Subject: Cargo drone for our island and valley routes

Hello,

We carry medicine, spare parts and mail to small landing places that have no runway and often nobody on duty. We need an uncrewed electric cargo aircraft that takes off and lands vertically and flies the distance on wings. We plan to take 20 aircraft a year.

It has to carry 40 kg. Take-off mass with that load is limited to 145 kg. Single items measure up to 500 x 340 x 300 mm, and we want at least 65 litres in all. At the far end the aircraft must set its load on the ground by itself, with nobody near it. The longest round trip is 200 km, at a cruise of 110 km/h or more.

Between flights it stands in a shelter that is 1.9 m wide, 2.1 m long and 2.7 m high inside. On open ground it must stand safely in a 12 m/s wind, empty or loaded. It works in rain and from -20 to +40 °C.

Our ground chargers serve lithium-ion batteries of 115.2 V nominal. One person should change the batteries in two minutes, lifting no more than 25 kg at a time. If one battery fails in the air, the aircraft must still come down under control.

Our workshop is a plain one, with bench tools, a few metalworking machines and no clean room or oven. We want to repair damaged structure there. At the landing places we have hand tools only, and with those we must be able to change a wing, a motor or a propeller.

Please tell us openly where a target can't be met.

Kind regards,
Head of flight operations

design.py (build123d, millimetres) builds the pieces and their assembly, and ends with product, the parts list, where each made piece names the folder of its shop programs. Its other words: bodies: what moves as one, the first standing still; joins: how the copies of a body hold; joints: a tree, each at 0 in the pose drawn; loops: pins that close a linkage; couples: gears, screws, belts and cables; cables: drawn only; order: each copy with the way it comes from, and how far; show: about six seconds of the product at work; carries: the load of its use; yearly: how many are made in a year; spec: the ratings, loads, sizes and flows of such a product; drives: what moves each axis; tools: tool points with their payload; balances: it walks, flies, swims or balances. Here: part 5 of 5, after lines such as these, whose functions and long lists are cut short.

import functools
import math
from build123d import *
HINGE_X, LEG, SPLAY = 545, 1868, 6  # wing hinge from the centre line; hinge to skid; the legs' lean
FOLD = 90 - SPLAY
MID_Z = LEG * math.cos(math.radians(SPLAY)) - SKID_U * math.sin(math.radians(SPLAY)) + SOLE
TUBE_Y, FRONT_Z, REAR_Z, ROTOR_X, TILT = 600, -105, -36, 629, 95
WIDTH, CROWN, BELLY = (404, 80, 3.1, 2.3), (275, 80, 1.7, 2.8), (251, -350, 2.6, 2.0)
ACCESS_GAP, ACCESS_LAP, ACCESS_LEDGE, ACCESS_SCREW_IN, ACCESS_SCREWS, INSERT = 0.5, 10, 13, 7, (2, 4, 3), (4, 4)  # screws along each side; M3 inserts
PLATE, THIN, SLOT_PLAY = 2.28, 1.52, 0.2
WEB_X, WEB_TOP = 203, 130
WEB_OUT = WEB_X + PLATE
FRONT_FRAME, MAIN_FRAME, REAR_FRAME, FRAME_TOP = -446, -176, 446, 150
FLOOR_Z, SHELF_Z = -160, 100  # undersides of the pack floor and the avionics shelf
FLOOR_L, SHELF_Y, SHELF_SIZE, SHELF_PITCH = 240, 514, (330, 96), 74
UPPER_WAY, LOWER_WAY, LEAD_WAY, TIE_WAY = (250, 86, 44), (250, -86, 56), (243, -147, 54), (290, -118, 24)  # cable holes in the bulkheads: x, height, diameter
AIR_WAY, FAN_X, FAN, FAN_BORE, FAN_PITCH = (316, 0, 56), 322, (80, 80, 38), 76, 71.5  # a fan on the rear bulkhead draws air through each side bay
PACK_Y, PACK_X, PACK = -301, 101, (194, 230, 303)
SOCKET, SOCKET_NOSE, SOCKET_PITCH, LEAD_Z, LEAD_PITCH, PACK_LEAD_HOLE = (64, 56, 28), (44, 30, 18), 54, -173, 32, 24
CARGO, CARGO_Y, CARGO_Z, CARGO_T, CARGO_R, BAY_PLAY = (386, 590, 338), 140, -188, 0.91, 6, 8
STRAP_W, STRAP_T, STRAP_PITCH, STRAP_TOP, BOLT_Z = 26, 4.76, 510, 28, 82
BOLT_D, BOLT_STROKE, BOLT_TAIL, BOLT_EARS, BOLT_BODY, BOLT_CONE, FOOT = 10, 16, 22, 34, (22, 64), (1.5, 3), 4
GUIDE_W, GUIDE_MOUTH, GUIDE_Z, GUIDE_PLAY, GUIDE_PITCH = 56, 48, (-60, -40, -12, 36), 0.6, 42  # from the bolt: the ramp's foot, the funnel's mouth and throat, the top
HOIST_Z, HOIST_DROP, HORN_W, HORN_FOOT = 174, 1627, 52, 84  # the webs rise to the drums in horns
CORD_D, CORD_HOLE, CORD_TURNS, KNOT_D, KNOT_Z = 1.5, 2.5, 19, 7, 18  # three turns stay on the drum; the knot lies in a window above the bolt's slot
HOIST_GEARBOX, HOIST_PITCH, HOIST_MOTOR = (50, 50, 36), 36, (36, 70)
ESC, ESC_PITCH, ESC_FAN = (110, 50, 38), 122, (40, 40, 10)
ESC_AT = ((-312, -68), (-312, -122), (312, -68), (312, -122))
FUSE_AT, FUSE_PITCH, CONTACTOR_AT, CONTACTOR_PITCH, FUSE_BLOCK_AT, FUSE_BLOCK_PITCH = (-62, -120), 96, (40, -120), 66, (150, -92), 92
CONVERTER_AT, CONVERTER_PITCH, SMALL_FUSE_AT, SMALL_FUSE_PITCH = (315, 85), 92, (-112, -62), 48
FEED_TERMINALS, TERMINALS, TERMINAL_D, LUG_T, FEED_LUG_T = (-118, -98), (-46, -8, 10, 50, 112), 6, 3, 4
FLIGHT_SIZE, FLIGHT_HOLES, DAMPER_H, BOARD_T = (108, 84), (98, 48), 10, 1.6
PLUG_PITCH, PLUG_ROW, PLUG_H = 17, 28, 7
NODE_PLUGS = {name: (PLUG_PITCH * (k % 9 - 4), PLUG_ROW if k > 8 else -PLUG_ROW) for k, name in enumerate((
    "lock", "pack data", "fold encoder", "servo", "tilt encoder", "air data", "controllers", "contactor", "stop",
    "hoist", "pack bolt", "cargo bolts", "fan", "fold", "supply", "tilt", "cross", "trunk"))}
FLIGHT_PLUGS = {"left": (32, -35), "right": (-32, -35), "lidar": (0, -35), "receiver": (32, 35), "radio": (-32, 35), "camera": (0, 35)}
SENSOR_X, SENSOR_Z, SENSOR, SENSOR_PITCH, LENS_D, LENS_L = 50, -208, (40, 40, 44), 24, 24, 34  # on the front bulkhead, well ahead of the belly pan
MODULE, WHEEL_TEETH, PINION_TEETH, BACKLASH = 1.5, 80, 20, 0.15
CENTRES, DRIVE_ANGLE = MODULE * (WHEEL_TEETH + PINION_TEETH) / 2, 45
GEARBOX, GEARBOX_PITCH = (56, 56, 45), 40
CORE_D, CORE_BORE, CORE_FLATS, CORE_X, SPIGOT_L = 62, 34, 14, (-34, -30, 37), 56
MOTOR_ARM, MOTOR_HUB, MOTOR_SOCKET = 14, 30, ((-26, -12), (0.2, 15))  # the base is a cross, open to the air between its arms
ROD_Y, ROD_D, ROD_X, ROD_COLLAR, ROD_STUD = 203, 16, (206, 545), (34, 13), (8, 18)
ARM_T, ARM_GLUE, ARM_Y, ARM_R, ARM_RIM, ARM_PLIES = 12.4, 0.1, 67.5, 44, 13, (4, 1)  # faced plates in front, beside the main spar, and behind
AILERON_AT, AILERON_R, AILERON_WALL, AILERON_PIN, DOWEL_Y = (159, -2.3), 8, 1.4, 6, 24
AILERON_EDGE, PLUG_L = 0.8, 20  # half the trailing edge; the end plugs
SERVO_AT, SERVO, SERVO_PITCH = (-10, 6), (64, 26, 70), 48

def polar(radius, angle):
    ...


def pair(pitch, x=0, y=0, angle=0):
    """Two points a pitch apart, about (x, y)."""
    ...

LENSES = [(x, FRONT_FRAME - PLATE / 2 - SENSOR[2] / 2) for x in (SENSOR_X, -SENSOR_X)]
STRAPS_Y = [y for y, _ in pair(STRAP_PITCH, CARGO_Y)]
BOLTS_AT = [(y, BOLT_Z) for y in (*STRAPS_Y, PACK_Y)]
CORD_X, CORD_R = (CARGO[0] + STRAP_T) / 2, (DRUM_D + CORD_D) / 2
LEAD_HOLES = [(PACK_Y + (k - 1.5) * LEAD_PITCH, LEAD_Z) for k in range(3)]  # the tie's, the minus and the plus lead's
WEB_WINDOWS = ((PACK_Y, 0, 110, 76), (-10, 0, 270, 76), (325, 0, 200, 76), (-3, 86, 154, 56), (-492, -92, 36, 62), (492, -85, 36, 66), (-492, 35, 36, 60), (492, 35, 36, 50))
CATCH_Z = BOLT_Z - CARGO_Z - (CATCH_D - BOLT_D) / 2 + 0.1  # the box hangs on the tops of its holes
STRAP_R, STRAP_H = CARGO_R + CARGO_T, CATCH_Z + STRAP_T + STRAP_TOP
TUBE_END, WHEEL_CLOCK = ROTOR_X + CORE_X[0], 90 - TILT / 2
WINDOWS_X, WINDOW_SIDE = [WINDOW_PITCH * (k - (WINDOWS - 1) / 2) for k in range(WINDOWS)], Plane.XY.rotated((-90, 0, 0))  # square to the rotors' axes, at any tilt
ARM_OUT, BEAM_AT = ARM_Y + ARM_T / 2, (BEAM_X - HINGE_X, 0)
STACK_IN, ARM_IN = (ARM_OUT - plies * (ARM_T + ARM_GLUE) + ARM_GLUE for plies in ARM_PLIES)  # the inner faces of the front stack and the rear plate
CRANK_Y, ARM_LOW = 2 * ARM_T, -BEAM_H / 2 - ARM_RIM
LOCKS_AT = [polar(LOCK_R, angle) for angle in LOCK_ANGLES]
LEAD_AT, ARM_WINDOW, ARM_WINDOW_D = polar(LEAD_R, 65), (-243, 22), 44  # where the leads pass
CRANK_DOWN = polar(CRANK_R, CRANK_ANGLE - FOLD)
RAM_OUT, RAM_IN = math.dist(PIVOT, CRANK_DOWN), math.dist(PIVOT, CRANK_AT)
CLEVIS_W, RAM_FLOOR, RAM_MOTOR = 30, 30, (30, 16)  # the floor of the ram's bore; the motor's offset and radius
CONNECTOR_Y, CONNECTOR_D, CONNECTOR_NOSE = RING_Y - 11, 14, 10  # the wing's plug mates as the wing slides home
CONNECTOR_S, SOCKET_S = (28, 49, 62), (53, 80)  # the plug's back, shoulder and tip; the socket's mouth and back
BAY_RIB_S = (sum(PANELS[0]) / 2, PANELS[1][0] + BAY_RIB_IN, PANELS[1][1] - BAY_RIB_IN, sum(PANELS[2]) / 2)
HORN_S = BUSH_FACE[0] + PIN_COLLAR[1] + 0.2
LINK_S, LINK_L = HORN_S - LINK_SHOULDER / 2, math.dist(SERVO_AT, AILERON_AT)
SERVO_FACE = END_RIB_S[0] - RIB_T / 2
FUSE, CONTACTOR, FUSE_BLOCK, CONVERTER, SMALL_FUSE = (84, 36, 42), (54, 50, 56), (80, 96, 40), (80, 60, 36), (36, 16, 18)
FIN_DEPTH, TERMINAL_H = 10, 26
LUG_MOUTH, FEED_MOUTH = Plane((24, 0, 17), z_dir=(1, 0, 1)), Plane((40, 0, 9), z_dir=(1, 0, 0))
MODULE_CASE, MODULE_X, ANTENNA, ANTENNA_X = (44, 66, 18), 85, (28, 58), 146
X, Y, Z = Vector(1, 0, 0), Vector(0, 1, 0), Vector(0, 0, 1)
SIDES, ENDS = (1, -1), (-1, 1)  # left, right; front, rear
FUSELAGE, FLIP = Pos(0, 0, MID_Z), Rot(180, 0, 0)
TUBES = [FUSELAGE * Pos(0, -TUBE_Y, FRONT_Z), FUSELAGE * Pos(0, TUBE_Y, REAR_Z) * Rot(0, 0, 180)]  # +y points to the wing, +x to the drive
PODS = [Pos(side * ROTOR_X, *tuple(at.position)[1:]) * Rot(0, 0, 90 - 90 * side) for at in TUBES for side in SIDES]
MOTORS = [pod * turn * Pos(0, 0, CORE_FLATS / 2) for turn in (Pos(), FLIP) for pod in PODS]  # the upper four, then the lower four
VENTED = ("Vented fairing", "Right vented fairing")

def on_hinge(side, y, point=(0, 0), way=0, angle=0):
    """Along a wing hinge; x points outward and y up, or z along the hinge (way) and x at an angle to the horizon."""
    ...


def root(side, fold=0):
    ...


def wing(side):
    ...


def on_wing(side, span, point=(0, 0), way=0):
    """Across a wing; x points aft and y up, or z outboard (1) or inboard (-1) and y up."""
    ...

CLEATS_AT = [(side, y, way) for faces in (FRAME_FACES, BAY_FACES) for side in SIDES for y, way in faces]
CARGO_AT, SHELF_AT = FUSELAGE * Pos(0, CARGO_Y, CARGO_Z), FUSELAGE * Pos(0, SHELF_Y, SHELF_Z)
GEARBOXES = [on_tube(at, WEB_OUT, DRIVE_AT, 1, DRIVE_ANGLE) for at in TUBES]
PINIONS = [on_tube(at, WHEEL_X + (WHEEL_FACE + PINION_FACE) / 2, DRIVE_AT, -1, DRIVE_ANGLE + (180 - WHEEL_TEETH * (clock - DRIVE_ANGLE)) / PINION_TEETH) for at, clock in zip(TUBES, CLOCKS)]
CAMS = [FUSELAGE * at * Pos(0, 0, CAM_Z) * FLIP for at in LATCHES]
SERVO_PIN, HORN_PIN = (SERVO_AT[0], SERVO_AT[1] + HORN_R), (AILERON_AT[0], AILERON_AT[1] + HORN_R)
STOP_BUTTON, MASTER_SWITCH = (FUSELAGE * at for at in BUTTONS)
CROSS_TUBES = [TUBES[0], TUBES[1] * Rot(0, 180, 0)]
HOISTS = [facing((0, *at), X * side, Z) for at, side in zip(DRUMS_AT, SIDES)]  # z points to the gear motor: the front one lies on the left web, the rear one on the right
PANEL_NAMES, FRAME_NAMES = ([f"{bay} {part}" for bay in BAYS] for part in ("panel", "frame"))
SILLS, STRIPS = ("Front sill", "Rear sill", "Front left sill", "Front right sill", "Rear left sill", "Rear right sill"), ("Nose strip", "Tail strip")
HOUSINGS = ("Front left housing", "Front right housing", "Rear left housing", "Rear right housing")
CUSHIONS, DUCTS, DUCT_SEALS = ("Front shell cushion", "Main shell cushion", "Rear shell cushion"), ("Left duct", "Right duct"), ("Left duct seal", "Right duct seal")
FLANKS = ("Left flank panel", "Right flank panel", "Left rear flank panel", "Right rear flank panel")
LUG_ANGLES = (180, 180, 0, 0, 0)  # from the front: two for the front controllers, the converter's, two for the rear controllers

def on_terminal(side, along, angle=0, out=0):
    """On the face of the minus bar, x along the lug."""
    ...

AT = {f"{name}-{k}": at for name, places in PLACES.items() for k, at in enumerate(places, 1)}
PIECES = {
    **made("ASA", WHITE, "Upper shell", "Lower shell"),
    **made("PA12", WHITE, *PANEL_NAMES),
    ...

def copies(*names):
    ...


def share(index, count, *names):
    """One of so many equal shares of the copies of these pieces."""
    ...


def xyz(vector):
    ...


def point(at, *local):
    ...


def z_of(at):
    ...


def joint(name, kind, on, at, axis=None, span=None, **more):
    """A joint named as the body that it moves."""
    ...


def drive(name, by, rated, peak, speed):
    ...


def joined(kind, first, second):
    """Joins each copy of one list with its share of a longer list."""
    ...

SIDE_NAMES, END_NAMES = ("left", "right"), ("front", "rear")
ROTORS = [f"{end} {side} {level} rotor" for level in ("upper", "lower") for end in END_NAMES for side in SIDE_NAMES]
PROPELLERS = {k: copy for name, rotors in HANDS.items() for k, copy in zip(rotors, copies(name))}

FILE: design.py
LATCH_NAMES = [f"{end} latch" for end in END_NAMES] + [f"{end} {side} latch" for end in END_NAMES for side in SIDE_NAMES]
BOLTS = [f"{side} {use} bolt" for use in ("front cargo", "rear cargo", "pack") for side in SIDE_NAMES]
LOCK_NAMES = [f"{side} {place} wing lock" for side in SIDE_NAMES for place in ("inner", "outer")]
SPARS, RELEASE_SCREWS = ("Main spar", "Rear spar"), ("Release screw, thread lock", "Rear release screw, thread lock")
SKINS = ("Root skin", "Middle skin", "Tip skin")
CLINCHED = ("Unit stud", "Insulator stud", "Board standoff")
BULKHEADS = copies("Front bulkhead", "Main bulkhead", "Rear bulkhead")
bodies, joints, drives, couples, loops = {"frame": copies("Keel web")}, [], [], [], []
joins = joined("glue", ["Upper shell-1"], copies("Fin", *SILLS)) + joined("glue", ["Hatch seal-1"], copies(*SILLS))  # the shell stands on the lower shell's rim; four screws hold it down
joins += joined("glue", ["Lower shell-1"], copies(*CUSHIONS, *FLANKS, *STRIPS, *HOUSINGS, *FRAME_NAMES, "Pressure port")) + joined("glue", BULKHEADS, copies(*CUSHIONS))
joins += joined("glue", copies("Keel web"), copies("Board bumper")) + joined("glue", 2 * copies("Keel web"), copies("Housing pad")) + joined("glue", copies(*HOUSINGS), copies("Housing pad")) + joined("press", BULKHEADS[::2], copies("Shell nut"))
joins += joined("glue", BULKHEADS[2:], copies(*DUCTS)) + joined("glue", copies(*DUCTS), copies(*DUCT_SEALS))
joins += joined("glue", [f"Keel web-{SIDES.index(side) + 1}" for side, _, _ in CLEATS_AT], copies("Cleat")) + joined("glue", 2 * BULKHEADS + 2 * copies("Wing yoke", "Rear bulkhead"), copies("Cleat"))
joins += joined("press", copies("Keel web")[::-1], copies("Drum bush"))
joins += joined("glue", copies(*FLANKS[:2]), copies(*FLANKS[2:])) + joined("glue", ["Wing yoke-1"], copies("Side beam", "Main bulkhead"))
joins += joined("press", BULKHEADS[2:], copies("Fan nut")) + joined("glue", BULKHEADS[:1], ["Nose bracket-1"])
joins += joined("press", [frame for k, frame in enumerate(copies(*FRAME_NAMES)) for _ in range(ACCESS_SCREWS[k // 2])], copies("Panel insert"))
joins += joined("glue", ["Hatch-1"], copies("Latch barrel"))
joins += joined("glue", ["Avionics shelf-1"], copies("Satellite receiver", "Datalink radio", "Antenna")) + joined("glue", ["Nose bracket-1"], copies("Heading antenna", "Air data module"))  # foam tape, which peels off
joins += joined("glue", copies("Pack floor", "Avionics shelf"), copies("Cross member"))
joins += [[web, member, "glue"] for web in copies("Keel web") for member in copies("Cross member")]
joins += joined("glue", copies("Side beam"), copies("Beam collar")) + [[BULKHEADS[k % 3], collar, "glue"] for k, collar in enumerate(copies("Beam collar"))]
joins += joined("weld", ["Cargo tub-1"], copies("Cargo end wall")) + joined("glue", ["Cargo tub-1"], copies("Cargo strap", "Cargo rim trim")) + [[*copies("Front belly pan", "Rear belly pan"), "glue"]]
for kind, first, second in (
        *[("press", "Keel web", name) for name in CLINCHED],
        ("press", "Bus bar", "Terminal stud"), ("clamp", "Cross tube", "Tilt encoder ring"), ("glue", "Side beam", "Beam liner"),
        ("press", "Bearing block", "Tilt bearing outer ring"), ("glue", "Stop post", "Stop buffer"),
        ("glue", "Cross tube", "Window liner"), ("glue", "Side beam", "Hinge arm"), ("clamp", "Support rod", "Rod collar"), ("press", "Root cone", "Cone bush"),
        ("glue", "Main lug", "Front ring"), ("glue", "Rear lug", "Rear ring"), ("glue", "Main lug", "Main shim"), ("glue", "Rear lug", "Rear shim"), ("glue", "Rear ring", "Wing connector"),
        *[("glue", "Middle skin", name) for name in ("Nose core", "Main core", "Cove web")], ("glue", "Main spar", "Nose core"), *[("glue", spar, "Main core") for spar in SPARS],
        ("glue", "Hoist drum", "Drum hub"), ("press", "Drum hub", "Drum pin"), ("linked", "Hoist drum", "Hoist cord"),
        ("glue", "Aileron", "Aileron horn"), ("glue", "Aileron", "Aileron plug"), ("glue", "Aileron plug", "Aileron pin"), ("glue", "Aileron horn", "Horn dowel")):
    joins += joined(kind, copies(first), copies(second))

for k, end in enumerate(END_NAMES):
    tilt, pinion = f"{end} tilt", f"{end} pinion"
    bodies[tilt] = share(k, 2, "Cross tube", "Window liner", "Bearing sleeve", "Pinch screw, thread lock", "Tilt bearing inner ring", "Tilt wheel", "Wheel screw, thread lock", "Tilt encoder ring",
                         "Pod core", "Core screw, thread lock", "Pod fairing", *VENTED)
    bodies[tilt] += [copy for level in (0, 2) for copy in share(k + level, 4, "Motor base", "Motor stator", "Motor screw, thread lock", "Fairing screw, thread lock")]
    bodies[pinion] = share(k, 2, "Tilt gearbox shaft", "Tilt pinion", "Pinion set screw, thread lock")
    joins += joined("press", share(k, 2, "Tilt wheel", "Bearing sleeve"), share(k, 2, "Tilt bearing inner ring"))
    joints += [joint(tilt, "hinge", "frame", TUBES[k], X, (0, TILT)), joint(pinion, "hinge", "frame", PINIONS[k], X)]
    couples += [{"follows": pinion, "drive": tilt, "ratio": -WHEEL_TEETH / PINION_TEETH, "between": share(k, 2, "Tilt pinion", "Tilt wheel")}]
    drives += [drive(tilt, share(k, 2, "Tilt gearbox", "Tilt gearbox shaft"), 50, 80, 30)]

for k, latch in enumerate(LATCH_NAMES):
    bodies[latch] = share(k, len(CAMS), "Latch stud", "Latch cam", "Cam washer", "Cam screw, thread lock")
    joints += [joint(latch, "hinge", "hatch", CAMS[k], None, (0, 90), holds_by=share(k, len(CAMS), "Latch barrel", "Latch stud"))]

# The controllers limit the rotors to 14,000 rpm, for their tips' sake, and the motors to their peak torque. Hover is for take-off and landing only.
# The wing lies between the rotors, and the load behind its quarter chord: in cruise the rear rotors stay half tilted, lift 170 N and hold the pitch by their thrust.
for k, rotor in enumerate(ROTORS):
    bodies[rotor] = [*share(k, 8, "Motor bell", "Propeller screw, thread lock"), PROPELLERS[k]]
    joints += [joint(rotor, "hinge", f"{END_NAMES[k % 4 // 2]} tilt", MOTORS[k], Z if PROPELLERS[k].startswith("Right") else -Z)]
    drives += [drive(rotor, share(k, 8, "Motor stator", "Motor bell"), 6.5, 10, 84000)]

for bolt, *parts in zip(BOLTS + LOCK_NAMES, copies("Bolt actuator", "Lock actuator"), copies("Catch bolt", "Lock rod")):
    bodies[bolt] = parts[1:]
    joints += [joint(bolt, "slide", "frame", AT[parts[1]], None, (0, BOLT_STROKE))]
    drives += [drive(bolt, parts, 250, 500, 6)]

for k, lock in enumerate(LOCK_NAMES):
    bodies[lock] += share(k, 4, "Wing lock bolt", "Lock bolt screw, thread lock")

for k, (side, name) in enumerate(zip(SIDES, SIDE_NAMES)):
    fold, case, ram, aileron, servo, link, pack = (f"{name} {part}" for part in ("wing", "actuator", "ram", "aileron", "servo", "aileron link", "pack"))
    arms, locks, (root_rib, *bay_ribs, tip_rib) = share(k, 2, "Hinge arm"), LOCK_NAMES[2 * k:2 * k + 2], share(k, 2, "Bay rib")
    cuff, tip_pod, closing_rib = (f"{name.title()} {part}-1" for part in ("root cuff", "tip pod", "closing rib"))
    bodies[fold] = [cuff, tip_pod, closing_rib]
    bodies[fold] += share(k, 2, "Hinge shaft", "Hinge journal", "Fold crank", "Crank set screw, thread lock", "Fold encoder ring",
                          "Main lug", "Rear lug", "Main shim", "Rear shim", "Front ring", "Rear ring", *SPARS, *RELEASE_SCREWS, "Wing connector", "Wing socket",
                          *SKINS, "End rib", "Bay rib", "Nose core", "Main core", "Cove web", "Aileron bush", "Servo case", "Servo screw, thread lock", "Skid rod")
    bodies[case] = share(k, 2, "Fold actuator case")
    bodies[ram] = share(k, 2, "Fold actuator ram", "Crank pin", "Crank clip")
    bodies[aileron] = share(k, 2, "Aileron", "Aileron plug", "Aileron horn", "Horn dowel", "Aileron pin") + [f"Link screw, thread lock-{2 * k + 2}"]
    bodies[servo] = share(k, 2, "Servo output", "Servo arm", "Servo arm washer", "Servo arm screw, thread lock") + [f"Link screw, thread lock-{2 * k + 1}"]
    bodies[link] = share(k, 2, "Aileron link")
    bodies[pack] = share(k, 2, "Battery pack")
    joins += [[spar, end, "glue"] for spar in share(k, 2, *SPARS) for end in (*bay_ribs, tip_rib, closing_rib, tip_pod)]
    joins += joined("press", [f"End rib-{k + 1}", closing_rib], share(k, 2, "Aileron bush"))
    joins += [[copy, rib_copy, "glue"] for copy in share(k, 2, "Middle skin", "Cove web") for rib_copy in bay_ribs]
    joins += [[*plates, "glue"] for stack in (arms[:ARM_PLIES[0]], arms[ARM_PLIES[0]:]) for plates in zip(stack, stack[1:])] + joined("press", [arms[0], arms[-1]], share(k, 2, "Hinge bush"))
    joins += [[arm, tie, "glue"] for arm in arms for tie in share(k, 2, "Arm tie")]
    joins += [[f"Root skin-{k + 1}", copy, "glue"] for copy in (cuff, root_rib, f"End rib-{k + 1}")]  # these four slide off the spars as one, with the servo
    joins += [[f"Tip skin-{k + 1}", copy, "glue"] for copy in (tip_pod, tip_rib, closing_rib)]  # root and tip skin are also bonded shut at the trailing edge
    joins += [[tip_pod, f"Skid rod-{k + 1}", "glue"], [cuff, f"Wing socket-{k + 1}", "glue"], [f"Fold encoder ring-{k + 1}", f"Hinge journal-{2 * k + 2}", "glue"]]
    span, pusher = z_of(on_wing(side, 0)), AT[f"Fold actuator case-{k + 1}"]
    joints += [joint(fold, "hinge", "frame", root(side), Y * -side, (0, FOLD), after={lock: BOLT_STROKE for lock in locks}),
               joint(case, "hinge", "frame", pusher),  # case, servo and link swing only as far as their loops take them
               joint(ram, "slide", case, pusher, -pusher.x_axis.direction, (0, round(RAM_OUT - RAM_IN, 2))),
               joint(aileron, "hinge", fold, on_wing(side, HORN_S, AILERON_AT), span, (-25, 25)),
               joint(servo, "hinge", fold, on_wing(side, SERVO_FACE, SERVO_AT), span),
               joint(link, "hinge", servo, on_wing(side, LINK_S, SERVO_PIN), span),
               joint(pack, "slide", "frame", AT[f"Battery pack-{k + 1}"], Z, (0, 440), comes_out=True, holds_by="hand", after={BOLTS[4 + k]: BOLT_STROKE, "hatch": 600})]
    loops += [{"between": [ram, fold], "at": xyz(on_hinge(side, CRANK_Y, CRANK_DOWN).position), "axis": xyz(Y)},
              {"between": [link, aileron], "at": xyz(on_wing(side, LINK_S, HORN_PIN).position), "axis": xyz(span)}]
    drives += [drive(fold, share(k, 2, "Fold actuator case", "Fold actuator ram"), 200, 300, 12),
               drive(aileron, share(k, 2, "Servo case", "Servo output"), 6, 10, 100)]

bodies["hatch"] = copies("Hatch", "Latch barrel")
bodies["cargo box"] = copies("Cargo tub", "Cargo end wall", "Cargo strap", "Cargo rim trim", "Front belly pan", "Rear belly pan", "Pan screw")
joints[:0] = [joint("hatch", "slide", "frame", FUSELAGE * Pos(0, 0, CROWN[0]), Z, (0, 600), comes_out=True, holds_by="hand", after={latch: 90 for latch in LATCH_NAMES})]

# In flight the box hangs on four bolts. The hoists lift it off these before they withdraw, and their encoders keep it level; a full box asks 3.6 N m of each.
HOIST_NAMES, BOX_FREE = [f"{end} hoist" for end in END_NAMES], {bolt: BOLT_STROKE for bolt in BOLTS[:4]}
CORD_FEED = math.radians(CORD_R)
HOIST_TURN, CORD_TOPS = math.floor(HOIST_DROP / CORD_FEED), [FUSELAGE * Pos(side * CORD_X, y, HOIST_Z) for y in STRAPS_Y for side in SIDES]
for k, (hoist, end) in enumerate(zip(HOIST_NAMES, ENDS)):
    bodies[hoist] = share(k, 2, "Hoist drum", "Drum hub", "Drum pin", "Hoist cord", "Drum axle", "Hoist gearbox shaft")
    joints += [joint(hoist, "hinge", "frame", HOISTS[k], X * -end, (0, HOIST_TURN), after=BOX_FREE)]
    drives += [drive(hoist, share(k, 2, "Hoist gearbox", "Hoist gearbox shaft"), 8, 14, 180)]
CORD_EYES = [top * Pos(0, 0, BOLT_Z + GUIDE_Z[3] - HOIST_Z) for top in CORD_TOPS]  # where the cords pass through the guides
joints += [joint("cargo box", "cord", "frame", CORD_EYES[0], -Z, (0, HOIST_DROP), after=BOX_FREE)]
couples += [{"follows": "cargo box", "drive": HOIST_NAMES[0], "ratio": CORD_FEED, "drum": "Hoist drum-1"}]  # it follows both drums alike


# ---------------------------------------------------------------- order of assembly

def put(names, way, travel, **more):
    return [{"put": names, "from": xyz(way), "travel": travel, **more}]


def fit(names, travel=25, sense=1):
    """Brings each copy in along its own z; those that come the same way share a step."""
    ways = {}
    for name in names:
        ways.setdefault(tuple(xyz(z_of(AT[name]) * sense)), []).append(name)
    return [step for way, same in ways.items() for step in put(same, way, travel)]


def moved(names, *path):
    return [{"put": names, "path": [xyz(move) for move in path]}]


def one_by_one(names, way, travel):
    return [step for name in names for step in put([name], way, travel)]


def group(name, first, steps, way, travel):
    """Built on the bench, beginning with the first copies, and then brought in."""
    return [{"group": name, "steps": [{"put": first}, *steps]}, *put(["@" + name], way, travel)]


def hinge_steps(k, side):
    """Both stacks are bonded on their ties, with the shaft tried in the bushes, and go onto the beam as one."""
    mine = lambda *names: share(k, 2, *names)
    front, rear = mine("Hinge arm")[:ARM_PLIES[0]], mine("Hinge arm")[ARM_PLIES[0]:]
    bench = put(mine("Arm tie"), Y, 45) + one_by_one(front[-2::-1], -Y, 45)
    bench += [step for lock in (2 * k, 2 * k + 1) for step in put(share(lock, 4, "Lock actuator", "Lock rod"), Y, 20)] + fit(mine("Lock screw, thread lock"))
    bench += group(f"{SIDE_NAMES[k]} reader plate", rear, fit(mine("Hinge grommet")) + fit(mine("Fold encoder reader")) + fit(mine("Fold reader screw, thread lock")), Y, 45)
    bench += fit(mine("Hinge bush")) + fit(mine("Hinge journal"), 45) + put(mine("Fold encoder ring"), -Y, 9)
    steps = put(mine("Beam liner"), -Y, 300) + group(f"{SIDE_NAMES[k]} hinge", front[-1:], bench, -Y, 550) + fit(mine("Arm locating screw, thread lock"))
    crank = put(mine("Fold crank"), X * side, 40) + fit(mine("Crank pin"), 40) + put(mine("Crank clip"), X * side, 15)
    steps += group(f"{SIDE_NAMES[k]} fold actuator", mine("Fold actuator case", "Fold actuator ram"), crank, Z, 90)
    steps += fit(mine("Pivot pin"), 160) + put(mine("Pivot clip"), Z, 15) + put(mine("Hinge shaft"), -Y, 220) + fit(mine("Crank set screw, thread lock"))
    steps += put(mine("Main lug"), -Y, 60) + put(mine("Rear lug"), Y, 60) + put(mine("Front ring"), -Y, 60)
    steps += fit(mine("Wing lock bolt"), 90) + fit(mine("Lock bolt screw, thread lock"), 90)
    steps += group(f"{SIDE_NAMES[k]} rear ring", mine("Rear ring"), fit(mine("Wing connector"), 35), Y, 60)
    steps += [step for n, shim in enumerate(mine("Main shim", "Rear shim")) for step in put([shim], z_of(wing(side)) * SIDES[n % 2], 10)]
    for n, end in enumerate(ENDS):
        cone, bush = share(2 * k + n, 4, "Root cone", "Cone bush")
        steps += group(f"{SIDE_NAMES[k]} {END_NAMES[n]} cone", [cone], fit([bush]), Y * end, 20)
    return steps


def tilt_steps(k):
    mine, out, steps = lambda *names: share(k, 2, *names), TUBES[k].x_axis.direction, []
    for n, (way, seat) in enumerate(zip(SIDES, mine("Tilt wheel", "Bearing sleeve"))):
        block, outer, inner = share(2 * k + n, 4, "Bearing block", "Tilt bearing outer ring", "Tilt bearing inner ring")
        steps += group(f"{END_NAMES[k]} bearing {n + 1}", [block], put([outer, inner], out * way, 12) + put([seat], out * -way, 12), out * -way, 10)
    steps += fit(mine("Block screw, thread lock", "Stop screw, thread lock"))
    for n, (post, buffer) in enumerate(zip(mine("Stop post"), mine("Stop buffer"))):
        steps += group(f"{END_NAMES[k]} stop {n + 1}", [post], fit([buffer]), -out, 50)
    steps += put(mine("Tilt gearbox", "Tilt gearbox shaft"), out, 45) + fit(mine("Gearbox screw, thread lock"), 60) + fit(mine("Tilt pinion"), 50) + fit(mine("Pinion set screw, thread lock"))
    steps += fit(mine("Tilt encoder reader")) + fit(mine("Tilt reader screw, thread lock"), 50)
    return steps + fit(mine("Tilt encoder ring"))  # it is threaded on by hand as the tube goes in


def hoist_steps(k):
    """The drum drops in between the webs; gear motor and axle enter its hubs from outside."""
    mine, out = lambda *names: share(k, 2, *names), z_of(HOISTS[k])
    steps = fit(mine("Drum bush"), 10) + group(f"{END_NAMES[k]} drum", mine("Hoist drum"), fit(mine("Drum hub")), Z, 60) + put(mine("Hoist gearbox", "Hoist gearbox shaft"), out, 30)
    steps += fit(mine("Hoist screw, thread lock"), 15) + fit(mine("Drum axle"), 30) + fit(mine("Drum pin"), 35)
    return steps + [{"put": mine("Hoist cord"), "in_place": "wound"}]


def pod_steps(k):
    out, steps = PODS[k].x_axis.direction, []
    for motor in (k, k + 4):
        steps += put(share(motor, 8, "Motor base", "Motor stator", "Motor bell"), z_of(MOTORS[motor]), 15) + fit(share(motor, 8, "Motor screw, thread lock"), 15)
    steps = group(f"pod {k + 1}", share(k, 4, "Pod core"), steps, out, SPIGOT_L + 5) + fit(share(k, 4, "Core screw, thread lock"), 10)
    for half in share(k, 4, "Pod fairing") + share(k // 2, 2, VENTED[k % 2]):
        steps += put([half], -AT[half].y_axis.direction, 45)
    return steps + fit(copies("Fairing screw, thread lock")[k::4], 40)


def wing_steps(k, side):
    mine, name, out = lambda *names: share(k, 2, *names), SIDE_NAMES[k], z_of(on_wing(side, 0, way=1))
    (inner_bush, outer_bush), (servo_screw, horn_screw), ribs = mine("Aileron bush"), mine("Link screw, thread lock"), mine("Bay rib")
    servo = fit([inner_bush]) + put(mine("Servo case", "Servo output"), -out, 15) + fit(mine("Servo screw, thread lock")) + fit(mine("Servo arm"))
    servo += fit(mine("Servo arm washer")) + fit(mine("Servo arm screw, thread lock"))
    aileron = [step for end_plug, way in zip(mine("Aileron plug"), ENDS) for step in put([end_plug], out * way, PLUG_L + 10)]
    aileron += put(mine("Aileron horn"), -out, 10) + put(mine("Horn dowel"), -out, 15) + fit(mine("Aileron pin"), 25, -1) + put(mine("Aileron link"), -out, 5) + fit([horn_screw])
    steps = put([f"{name.title()} root cuff-1"], -out, 50) + fit(mine("Wing socket"), 40)
    steps += put(mine("Root skin"), out, LEG) + put(ribs[:1], out, LEG) + group(f"{name} servo rib", mine("End rib"), servo, out, LEG)
    steps += group(f"{name} aileron", mine("Aileron"), aileron, out, LEG) + fit([servo_screw], 10) + one_by_one([ribs[1], *mine("Nose core", "Main core"), ribs[2]], out, LEG)
    steps += put(mine("Cove web"), out, LEG) + put(mine("Middle skin"), out, LEG) + group(f"{name} outer rib", [f"{name.title()} closing rib-1"], fit([outer_bush]), out, 400)
    steps += put(ribs[3:], out, 400) + put(mine("Tip skin"), out, 400) + put([f"{name.title()} tip pod-1"], out, 50) + put(mine("Skid rod"), Y, 1100)
    return group(f"{name} wing", mine(*SPARS), steps, out, 200) + fit(mine(*RELEASE_SCREWS))


def withdrawn(bolts):
    return {"aside": {bolt: xyz(z_of(AT[bolt]) * BOLT_STROKE) for bolt in bolts}}


order = [{"put": copies("Side beam")}] + hinge_steps(0, 1) + hinge_steps(1, -1) + put(["Wing yoke-1"], -Y, 320)
order += put(BULKHEADS[1:2], -Y, 320) + put(copies("Beam collar")[1::3], -Y, 320)
for k, end in enumerate(ENDS):
    order += group(f"{END_NAMES[k]} bulkhead", [BULKHEADS[2 * k]], fit(share(k, 2, "Shell nut") + k * copies("Fan nut"), 5), Y * end, 30) + put(copies("Beam collar")[2 * k::3], Y * end, 30)
for k, name in enumerate(SIDE_NAMES):
    order += group(f"{name} web", share(k, 2, "Keel web"), fit(share(k, 2, *CLINCHED), 15, -1) + fit(share(k, 2, "Pack lead grommet"), 8), -Z, 480)
for n, cleat in enumerate(copies("Cleat")):
    order += put([cleat], AT[cleat].x_axis.direction + AT[cleat].y_axis.direction, 10)
order += fit(copies("Web rivet", "Bulkhead rivet", "Long bulkhead rivet", "Signal grommet", "Phase grommet", "Supply grommet", "Tie grommet"), 8) + put(copies("Cross member"), X, 420)
order += put(["Pack floor-1"], Z, 420)
order += put(copies("Pack rail")[:2], -X, 15) + put(copies("Pack rail")[2:], X, 15) + fit(copies("Rail screw"), 10)
order += fit(copies("Box guide"), 15) + fit(copies("Guide screw"), 10)
order += put(copies("Rod collar"), Z, 200)  # held in line by hand until the rods go through
order += tilt_steps(0) + tilt_steps(1) + hoist_steps(0) + hoist_steps(1)
for k, side in enumerate(SIDES):
    order += fit(share(k, 2, "Motor controller", "Main fuse", "Converter fuse", "Branch fuse block", "Contactor", "Converter", "Bar insulator"), 200)
    order += [step for n in range(k, len(BOLTS), 2) for step in put([f"Bolt actuator-{n + 1}", f"Catch bolt-{n + 1}"], X * side, 15)]
order += fit(copies("Unit nut", "Board bumper"), 200) + fit(copies("Node board"), 200)
for bar in copies("Bus bar"):
    order += group(bar.lower(), [bar], fit([stud for holder, stud, _ in joins if holder == bar], 15, -1), z_of(AT[bar]), 200)
order += fit(copies("Bar screw, thread lock", "Node board screw")) + fit(copies("Feed lug", "Cable lug")) + fit(copies("Terminal nut"))
order += fit(copies("Bay fan")) + fit(copies("Fan screw, thread lock"), 50)
order += group("nose bracket", ["Nose bracket-1"], fit(copies("Heading antenna", "Air data module")), -Y, 20)
avionics = fit(copies("Board damper", "Satellite receiver", "Datalink radio", "Antenna")) + fit(copies("Damper nut")) + fit(["Flight board-1"]) + fit(copies("Flight board screw"))
order += group("avionics", ["Avionics shelf-1"], avionics, Z, 60) + fit(copies("Lidar", "Camera")) + fit(copies("Sensor screw, nylon patch"))
order += put(copies(*FLANKS[:2]), -Z, 200) + put(copies(*FLANKS[2:]), -Z, 200) + fit(copies("Support rod"), ROD_X[1] - ROD_X[0] + 40, -1)
order += [step for side, belly in zip(SIDES, copies("Root belly")) for step in put([belly], X * -side * 0.3 - Z, 60)] + fit(copies("Belly screw, thread lock"))
order += fit(copies("Shoulder cover"), 70) + fit(copies("Cover screw, thread lock"))
for duct, seal in zip(DUCTS, DUCT_SEALS):
    order += group(duct.lower(), copies(duct), put(copies(seal), -Z, 20), Y, 20)
order += fit(copies("Housing pad"), 20) + put(copies(*HOUSINGS)[::2], X, 20) + put(copies(*HOUSINGS)[1::2], -X, 20) + put(copies(*CUSHIONS), -Z, 200)
belly = fit(["Stop button gasket-1"]) + fit(["Stop button-1", "Master switch-1"], 30) + fit(["Stop contact block-1", "Master switch nut-1"], 30, -1) + fit(copies("Pressure port"), 5, -1)
for k, name in enumerate(FRAME_NAMES):
    belly += group(name.lower(), copies(name), fit([insert for holder, insert, _ in joins if holder == f"{name}-1"], 8), Z, 250)
order += group("lower shell", ["Lower shell-1"], belly, -Z, 280)
order += [step for k in range(2) for step in put(share(k, 2, "Pack socket", "Socket contact"), -Z, 150)] + fit(copies("Socket screw, thread lock"))
order += put(copies(*STRIPS), Z, 200) + put(copies("Cross tube"), X, 2 * TUBE_END) + fit(copies("Wheel screw, thread lock", "Pinch screw, thread lock"))
order += [step for k, at in enumerate(CROSS_TUBES) for step in put(share(k, 2, "Window liner"), z_of(at * WINDOW_SIDE.location), 20)]
order += [step for k in range(len(PODS)) for step in pod_steps(k)]
order += put(copies("Battery pack"), Z, 440, **withdrawn(copies("Catch bolt")[4:]))
hatch = one_by_one(copies(*SILLS), -Z, 200) + fit(copies("Shell mount"), 20) + put(["Hatch seal-1"], Z, 20) + put(["Fin-1"], Z, 10) + fit(copies("Fin screw")) + put(["Hatch-1"], Z, 20)
for n, cam in enumerate(CAMS):
    hatch += put(share(n, len(CAMS), "Latch barrel", "Latch stud"), -z_of(cam), 15)
order += group("upper shell", ["Upper shell-1"], hatch + fit(copies("Latch cam"), 5) + fit(copies("Cam washer"), 5) + fit(copies("Cam screw, thread lock")), Z, 300)
for screw in copies("Shell screw, thread lock"):  # they go in through the side bays' openings
    order += moved([screw], z_of(AT[screw]) * 70, Z * -500)
order += put(copies(*PANEL_NAMES), -Z, 30) + fit(copies("Panel screw, thread lock"), 10)
order += fit(list(PROPELLERS.values()), 15) + fit(copies("Propeller screw, thread lock")) + wing_steps(0, 1) + wing_steps(1, -1)
cargo = put(copies("Cargo end wall"), Z, CARGO[2]) + put(["Cargo rim trim-1"], Z, 10) + put(copies("Cargo strap"), -Z, STRAP_H) + put(["Front belly pan-1"], -Z, 100) + put(["Rear belly pan-1"], -Z, 100) + fit(copies("Pan screw"))
order += group("cargo box", ["Cargo tub-1"], cargo, -Z, 480)
order[-1].update(withdrawn(copies("Catch bolt")[:4]))


# ---------------------------------------------------------------- wiring

# Left rail: left pack, 115.2 V, 400 A in hover and 850 A peak -> socket -> 95 mm2 leads -> 630 A fuse -> contactor -> four 200 A fuses -> 25 mm2 leads -> four 200 A controllers
#   -> three-phase leads of 3 x 16 mm2, plugged at both ends -> the four upper motors. The minus leads meet on the bar.
# Right rail: the same from the right pack, to the four lower motors. Each controller reads its motor's Hall sensors and thermistor through that lead.
# Tie: 50 mm2 leads join the two fuse blocks, through a 400 A fuse at each end, and the sockets' minus poles. If one pack, fuse or contactor opens, the other feeds all eight motors, for a landing.
# A pack's terminals are dead until the master switch closes its pilot contacts: it then precharges and switches on, and it switches off only at low current.
#   Its monitor reports cell voltages, current and temperatures on an isolated CAN line, through the socket's signal contacts, to its side's node board, and runs the pack's fans.
#   The contactors close only on packs within 1 V of each other: each node board then sets a latch in its coil's return, which holds by itself.
# 24 V rails: each side's 40 A converter (24 A at rated load, 35 A peak; the hoists run only while fold and tilt rest) is fed ahead of the main fuse, through a 20 A fuse, and supplies that side's node board.
#   A fused tie in the cross lead lets either board feed the other. Each board has a fuse, a plug and a lead for
#   the fold actuator (9 A, 14 peak), a tilt drive (7 A, 11 peak; left front, right rear) and the aileron servo (3 A, 5 peak; five of the wing connector's six poles);
#   a hoist (4 A, 7 peak; left front, right rear); the two wing locks, two cargo bolts and pack bolt (0.35 A each), which report their end switches; and the fan (0.9 A).
#   All but the fan have their own drivers, on a CAN line apart from the motor controllers'. So have the fold encoder, a tilt encoder and the air data module (5 V).
#   Sockets of one pattern have the same voltage, pins and purpose; all others take a plug of their own.
# Hold rail: from both converters through fuses and diodes -> each board's logic, and -> stop button -> the contactor's coil (0.3 A), the enable line of fold, tilt and servo,
#   and the coil of a relay that feeds the hoist, the locks and the bolts. No processor can open that circuit or hold it against the button, and both its plugs latch.
# Trunks: 24 V from either node board, through a 2 A fuse -> diodes on the flight board -> one regulator for its processor, and a fuse and a 5 V 1 A regulator each
#   for the satellite receiver with its two antennas, the radio, the lidar and the camera; each of the four has a serial port of its own.
POWER, SIGNAL, HOSE = "orange rubber", "black rubber", "#4a78b8 rubber"
MAIN_LEAD, TIE_LEAD, BRANCH_LEAD, PHASE_LEAD = 16, 13, 10, 16
SOCKET_IN = PACK_X - SOCKET[0] / 2


def cable(d, finish, points):
    """Points on the frame, or pairs of body and point; it runs smoothly through them."""
    stations = [at if isinstance(at, tuple) else ("frame", at) for at in points]
    legs = [(b[1] - a[1]).normalized() for a, b in zip(stations, stations[1:])]
    headings = [(before + after).normalized() for before, after in zip(legs[:1] + legs, legs + legs[-1:])]
    return {"d": d, "finish": finish, "through": [[body, xyz(at), xyz(heading)] for (body, at), heading in zip(stations, headings)]}


def plug(board_at, place, d=3):
    return [point(board_at, *place, BOARD_T + PLUG_H + rise) for rise in (0, 8 + 3 * d)]


def on_side(side, *points):
    return [Vector(side * x, y, MID_Z + z) for x, y, z in points]


def node_plug(side, name, d=3):
    return plug(AT[f"Node board-{SIDES.index(side) + 1}"], NODE_PLUGS[name], d)


def flight_plug(name):
    return plug(AT["Flight board-1"], FLIGHT_PLUGS[name])


def power_cables(k, side):
    way = functools.partial(on_side, side)

    def lug_mouth(n):
        """Where a lead leaves its lug, and a point a little further on."""
        at = on_terminal(side, TERMINALS[n], LUG_ANGLES[n])
        return [point(at, *(LUG_MOUTH.origin + Vector(11, 0, 9) * step)) for step in (0, 1)]

    def ends(at, size):
        return [(WEB_OUT + TERMINAL_H, y, z) for y, z in pair(size[0], *at)]

    (fuse_in, fuse_out), (contactor_in, contactor_out), (block_in, block_out) = ends(FUSE_AT, FUSE), ends(CONTACTOR_AT, CONTACTOR), ends(FUSE_BLOCK_AT, FUSE_BLOCK)
    (minus_y, _), (plus_y, _), socket_x = *pair(LEAD_PITCH, PACK_Y), PACK_X + SOCKET[0] / 2
    esc_x, small_x, converter_z = WEB_OUT + ESC[2] / 2, WEB_OUT + SMALL_FUSE[2] - 4, CONVERTER_AT[1] - CONVERTER[1] / 2
    feed = point(on_terminal(side, FEED_TERMINALS[0], 180), *FEED_MOUTH.origin)
    leads = [cable(d, POWER, points) for d, points in (
        (MAIN_LEAD, way((socket_x, plus_y, LEAD_Z), (170, plus_y - 3, LEAD_Z), (204, plus_y, LEAD_Z), (238, -256, -164), (244, -212, -147), (238, MAIN_FRAME, -135), (233, -140, -125), fuse_in)),
        (MAIN_LEAD, way((socket_x, minus_y, LEAD_Z), (170, minus_y - 3, LEAD_Z), (204, minus_y, LEAD_Z), (246, -290, -167), (261, -240, -161), (250, MAIN_FRAME, -159)) + [feed]),
        (MAIN_LEAD, way(fuse_out, contactor_in)),
        (MAIN_LEAD, way(contactor_out, (*block_in[:2], contactor_out[2]))),
        (5, way((small_x, SMALL_FUSE_AT[0] + 12, FUSE_AT[1] + FUSE[1] / 2), (small_x, SMALL_FUSE_AT[0] + 12, SMALL_FUSE_AT[1] - SMALL_FUSE[1] / 2))),
        (5, way((small_x, SMALL_FUSE_AT[0] + SMALL_FUSE[0] / 2, SMALL_FUSE_AT[1]), (222, -60, -60), (238, 30, -58), (250, 105, -52), (250, 185, -48), (226, 214, -47), (213, 230, -30), (213, 262, 15), (215, 296, 36), (216, 300, converter_z))),
        (5, lug_mouth(2) + way((270, 105, -135), (262, 170, -75), (246, 212, -46), (222, 236, -43), (213, 250, -22), (213, 275, 10), (215, 308, 34), (216, 312, converter_z))))]
    for n, (y, z) in enumerate(ESC_AT):
        end, low = ENDS[n // 2], n % 2
        face, tube_at, tilt, pod_side = y - end * ESC[0] / 2, TUBES[n // 2], f"{END_NAMES[n // 2]} tilt", side * SIDES[low]
        if end > 0:
            plus = way((esc_x, block_out[1], z + 12))
            minus = lug_mouth(4)[:1] + way((256, 184, -158), (243, 216, -143)) if low else lug_mouth(3) + way((268, 135, -145), (258, 195, -104))
        else:
            plus = way((esc_x + 10, block_in[1], -72 - 12 * low), (234, 0, -74 - 12 * low), (236, -110, -76 - 12 * low), (238, MAIN_FRAME, -76 - 16 * low), (232, -212, z + 4 + 14 * low))
            minus = lug_mouth(1 - low) + way((274 - 8 * low, -72 - 22 * low, -140 - 6 * low), (266 - 6 * low, -130, -104 - 12 * low), (256 - 4 * low, MAIN_FRAME, -86 - 14 * low), (242, -212, z - 15 + 18 * low))
        leads += [cable(BRANCH_LEAD, POWER, run + way((esc_x, face - end * 14, z + rise), (esc_x, face, z + rise))) for run, rise in ((plus, 12), (minus, -12))]
        run = way((288, 240, 40), (288, 240, -40)) if end > 0 else way((290, 140, 40), (294, 110, -40), (288, -60, -72), (266, MAIN_FRAME, -73 - 4 * low))
        leads += [cable(3, SIGNAL, node_plug(side, "controllers") + run + way((256, face - end * 6, z), (WEB_OUT + ESC[2], face + end * 4, z)))]
        window_z = WEB_WINDOWS[4 + n // 2][1] + 12 - 24 * low
        run = way((esc_x, y + end * ESC[0] / 2, z), (esc_x + 9, end * 400, z + 8 * low), (241, end * REAR_FRAME, -77 - 22 * low), (228, end * 477, window_z), (196, end * 493, window_z), (130, end * (494 + 8 * low), window_z))
        window_x, lane, socket = WINDOWS_X[2 + low], -PHASE_LEAD / 2 * SIDES[low], MOTORS[4 * (side < 0) + 2 * (n // 2) + (pod_side < 0)]
        if low:  # from the tube's middle: along it, toward the wing, and the way that its windows turn
            loop, mouth = [(62, 90, 25 + 16 * side)], [(window_x - 39, 42, -15), (window_x, 23, 0), (window_x + 26, 8, 0)]
        else:
            loop, mouth = [(45, 118, 31 + 20 * side), (-134, 110, 104), (-132, 27, 71 - 9 * side)], [(window_x - 52, 42, 6 + 13 * side), (window_x, 22, 0), (window_x + 49, 0, 0), (window_x + 110, lane, 0)]
        inside = [(WEB_X + 110 * step, *polar(lane, 30 * step * (1 - end))) for step in range(4)]
        run += [tube_at.position + Vector(side * x, -end * u, -end * v) for x, u, v in loop]
        run += [(tilt, tube_at.position + Vector(pod_side * x, -end * u, -end * v)) for x, u, v in mouth + inside]
        leads += [cable(PHASE_LEAD, POWER, run + [(tilt, point(socket, MOTOR_SOCKET[0][0] - reach, PHASE_LEAD / 2, -CORE_FLATS / 2)) for reach in (30, 0)])]
    return leads + [cable(3, SIGNAL, [point(MASTER_SWITCH, 3 * side, 0, -depth) for depth in (26, 34)] + way((12, -385, -200), (30, -345, -194), (50, PACK_Y - 19, -182), (SOCKET_IN, PACK_Y - 16, -180)))]

def tie_cables():
    (tie_y, _), block_x = LEAD_HOLES[0], WEB_OUT + FUSE_BLOCK[2]
    half = ((block_x, 124, -108), (270, 104, -108), (292, 40, -112), (296, -80, -117), (TIE_WAY[0], MAIN_FRAME, TIE_WAY[1]), (286, -250, -126), (272, -316, -150), (240, tie_y + 5, -170),
            (204, tie_y + 3, LEAD_Z), (140, tie_y + 2, LEAD_Z))
    return [cable(TIE_LEAD, POWER, on_side(1, *half) + on_side(-1, *half[::-1])),
            cable(TIE_LEAD, POWER, [at for side in SIDES for at in on_side(side, (SOCKET_IN, PACK_Y + 10, LEAD_Z))])]


def side_cables(k, side):
    way = functools.partial(on_side, side)

    def node(name, d, points):
        return cable(d, SIGNAL, node_plug(side, name, d) + points)

    def in_wing(points):
        return [(f"{name} wing", point(wing(side), side * s, y, z)) for s, y, z in points]

    def forward(n):
        return way((284, 90, 104 + n), (266, -110, 106 + n), (258, MAIN_FRAME, 88 + n))

    def aft(n):
        return way((284, 280, 104 + n), (268, 395, 106 + n), (250, REAR_FRAME, 84 + n))

    def shoulder(n, z):
        return way((300, 120, 45 + z), (304, 92, 22 + z), (305, 64, 22 + z), (335, 46 + n, 32), (385, 46 + n, 42), (480, 46 + n, 43))

    def to_nose(n):
        """From the avionics shelf through all three bulkheads."""
        return way((110, 474, 146 + n), (WEB_X, 480, 144 + n), (236, 474, 116), (242, REAR_FRAME, 94 + n), (272, 380, 112 + n), (282, 100, 114 + n), (268, -100, 110), (244, MAIN_FRAME, 94 + n),
                   (274, PACK_Y, 106), (244, FRONT_FRAME, 94 + n), (232, -480, 62), (WEB_X, -492, 50 + n))

    name, sensor_y = SIDE_NAMES[k], LENSES[k][1]
    front_way = way((274, PACK_Y, 102), (252, FRONT_FRAME, 86), (234, -480, 52), (WEB_X, -492, 35), (180, -502, 10))
    rear_way = way((234, 480, 56), (WEB_X, 492, 44), (180, 505, 46))
    to_tubes = (forward(8) + front_way, aft(8) + rear_way)
    to_drives = (forward(8) + front_way[:3], aft(8) + rear_way[:1])
    reader_face = polar(CENTRES - GEARBOX_PITCH / 2 + 7, DRIVE_ANGLE)
    to_connector = [(u, y, v) for (u, v), y in ((polar(34, 58), 96),)] + [(CONNECTOR_S[0] + 5, CONNECTOR_Y, CONNECTOR_D / 2)]
    to_servo = (SOCKET_S[1], CONNECTOR_Y, 0), (98, CONNECTOR_Y, 2), (130, 104, 10), (165, 92, 16), (200, 68, 13), (BAY_RIB_S[0], 25, 7), (345, -5, 6), (SERVO_FACE - SERVO[2], *SERVO_AT)
    window_x, window_z = LEAD_AT
    lock_r, lock_y, bolt_x, bolt_r = BOLT_BODY[0] / 2, BOLT_BODY[1] - STACK_IN - 4, WEB_OUT + BOLT_BODY[1] - 12, BOLT_BODY[0] / 2
    inner_lock, outer_lock = ((HINGE_X + x, lock_y, z) for x, z in LOCKS_AT)
    leads = [
        node("supply", 9, way((272, 215, 136), (252, 262, 156), (226, 294, 146), (218, 300, CONVERTER_AT[1] + CONVERTER[1] / 2))),
        node("fold", 6, way((286, 90, 116), (296, 15, 114), (302, -12, 98)) + [point(AT[f"Fold actuator case-{k + 1}"], 80, RAM_MOTOR[1] * side, RAM_MOTOR[0])]),
        node("tilt", 6, to_drives[k] + [point(GEARBOXES[k], GEARBOX[0] / 2 + reach, 0, GEARBOX[2] / 2) for reach in (20, 0)]),
        node("tilt encoder", 3, to_tubes[1 - k] + [point(TUBES[1 - k], 28 - WEB_X, *reader_face)]),
        node("lock", 4, shoulder(0, -5) + way((497, 46, 37), (505, 44, 26), (inner_lock[0] - 4, lock_y, inner_lock[2] + lock_r - 0.7))),
        cable(4, SIGNAL, way((inner_lock[0] + 7, lock_y, inner_lock[2] - 8.5), (533, lock_y + 4, -14), (545, lock_y + 5, -19), (558, lock_y + 4, -17), (outer_lock[0] - 8, lock_y, outer_lock[2] - 7.5))),
        node("fold encoder", 3, shoulder(5, 0) + way((502, 50, 37), (511, 49, 24), (514, ARM_IN - 13, 12))),
        node("servo", 5, shoulder(10, 5) + way((525, 51, 43), (551, 49, 34), *[(HINGE_X + window_x, y, window_z) for y in (ARM_IN - 1.5, ARM_Y, ARM_OUT + 1.5)]) + in_wing(to_connector)),
        cable(5, SIGNAL, in_wing(to_servo)),
        node("hoist", 5, way(((262, 70, 136), (250, 243, 140))[k], ((236, 30, 168), (232, 255, 166))[k]) + [point(AT[f"Hoist gearbox-{k + 1}"], HOIST_GEARBOX[0] / 2 + HOIST_MOTOR[1] + reach, 0, HOIST_GEARBOX[2] / 2) for reach in (10, 0)]),
        node("pack data", 4, forward(4) + way((280, -240, 62), (294, -310, -10), (286, -360, -105), (256, -370, -156), (228, -360, -170), (204, LEAD_HOLES[0][0] - 6.5, LEAD_Z), (165, -360, -180),
                                              (128, -348, -185), (118, PACK_Y - SOCKET[1] / 2, -181))),
        node("pack bolt", 4, forward(0) + way((bolt_x, -260, BOLT_Z), (bolt_x, PACK_Y + bolt_r, BOLT_Z))),
        node("cargo bolts", 4, way((278, 90, 112), (268, -50, 108), (bolt_x, -86, 86), (bolt_x, BOLTS_AT[0][0] + bolt_r, BOLT_Z))),
        node("cargo bolts", 4, way((272, 280, 96), (bolt_x, 360, 84), (bolt_x, BOLTS_AT[1][0] - bolt_r, BOLT_Z))),
        node("fan", 3, way((286, 280, 100), (312, 395, 68), (FAN_X, REAR_FRAME - FAN[2] / 2, FAN[1] / 2))),
        node("contactor", 4, way((284, 165, 40), (286, 140, -35), (268, 85, -72), (252, CONTACTOR_AT[0] + 10, CONTACTOR_AT[1] + CONTACTOR[1] / 2))),
        node("stop", 4, aft(-6) + way((232, 480, 44), (WEB_X, 492, 22), (130, 520, 20), (80, 610, 10), (62, 672, -70)) + [point(STOP_BUTTON, side * x, 0, -23) for x in (35, 12)]),
        node("trunk", 5, aft(1) + way((240, 478, 115), (WEB_X, 486, 140), (110, 484, 152), (40, 488, 150)) + flight_plug(name)[::-1]),
        node("air data", 3, forward(-6) + way((276, PACK_Y, 96), (256, FRONT_FRAME, 78), (234, -484, 48), (WEB_X, -496, 42), (120, -520, 80), (20, -530, 120))
             + [point(AT["Air data module-1"], -MODULE_CASE[0] / 2 - reach, -16 - 8 * k, MODULE_CASE[2] / 2) for reach in (16, 0)]),
        cable(3, SIGNAL, flight_plug(("receiver", "radio")[k]) + way((50, 542, 148), (70, 533, 136), (MODULE_X - 10, 530, SHELF_Z + THIN + MODULE_CASE[2]))),
        cable(3, SIGNAL, way((MODULE_X + MODULE_CASE[0] / 2, SHELF_Y, 110), (ANTENNA_X - ANTENNA[0] / 2, SHELF_Y, 110))),
        cable(3, SIGNAL, flight_plug(("lidar", "camera")[k]) + way((20, SHELF_Y - 26 * side, 158)) + to_nose(0)
              + way((150, -482, 30), (112, -460, -40), (98, -458, -120), (SENSOR_X + 8, sensor_y, -165), (SENSOR_X, sensor_y, SENSOR_Z + SENSOR[1] / 2))),
        cable(4, HOSE, [point(AT[f"Pressure port-{k + 1}"], 0, 0, -depth) for depth in (14, 40)] + on_side(1, (-25 - 8 * k, -670 - 10 * k, 20 - 150 * k), (-36 - 8 * k, -570, 110))
              + [point(AT["Air data module-1"], -MODULE_CASE[0] / 2 - reach, 10 + 10 * k, MODULE_CASE[2] / 2) for reach in (16, 0)])]
    if side > 0:
        across = way((236, 470, 112), (WEB_X, 468, 140), (100, 464, 156))
        leads += [node("cross", 7, aft(-2) + across + [Vector(-at.X, at.Y, at.Z) for at in (aft(-2) + across)[::-1]] + node_plug(-1, "cross", 7)[::-1]),
                  cable(3, SIGNAL, way((MODULE_X, SHELF_Y - MODULE_CASE[1] / 2, 112), (MODULE_X + 4, 466, 124)) + to_nose(4)
                        + way((140, -516, 85), (80, -512, 130)) + [point(AT["Heading antenna-1"], *polar(ANTENNA[0] / 2, -45), 18)])]
    return leads


cables = [lead for k, side in enumerate(SIDES) for lead in power_cables(k, side) + side_cables(k, side)] + tie_cables()
cables += [cable(CORD_D, "#d8d8d4 plastic", [top.position, eye.position, ("cargo box", point(top, 0, 0, CARGO_Z + CATCH_Z + KNOT_Z - HOIST_Z))]) for top, eye in zip(CORD_TOPS, CORD_EYES)]

LOCKS_OPEN, LOCKS_SHUT = ({lock: stroke for lock in LOCK_NAMES} for stroke in (BOLT_STROKE, 0))


def flying(seconds, turns, **moves):
    return {"move": {**{rotor: 360 * turns for rotor in ROTORS}, **moves}, "seconds": seconds}


product = {
    "name": "Cargo VTOL drone with tilting rotors and folding wings",
    "yearly": 20,
    "pieces": PIECES,
    "bodies": bodies,
    "joins": joins,
    "joints": joints,
    "loops": loops,
    "couples": couples,
    "drives": drives,
    "cables": cables,
    "order": order,
    "balances": True,
    "tools": [{"on": "Cargo tub-1", "at": xyz(point(CARGO_AT, 0, 0, CARGO[2] / 2)), "payload_kg": 40}],
    "carries": [{"on": ["Cargo tub-1"], "newtons": 400}],
    "show": [{"move": BOX_FREE, "seconds": 0.2},
             {"move": {hoist: HOIST_TURN for hoist in HOIST_NAMES}, "seconds": 1.2},
             {"move": {hoist: 0 for hoist in HOIST_NAMES}, "seconds": 1.2},
             {"move": {bolt: 0 for bolt in BOX_FREE}, "seconds": 0.2},
             flying(0.6, 2, **LOCKS_OPEN),  # in hover
             flying(1.6, 7, **{f"{side} wing": FOLD for side in SIDE_NAMES}),
             flying(0.3, 8, **LOCKS_SHUT),
             flying(1.3, 12, **{"front tilt": 90, "rear tilt": 50}),
             flying(0.4, 14, **{"left aileron": 25, "right aileron": -25}),
             flying(0.6, 16, **{"left aileron": -25, "right aileron": 25})],
    "spec": {"grams": 105000, "volts": 115.2},  # 145 kg at take-off, less the payload
}
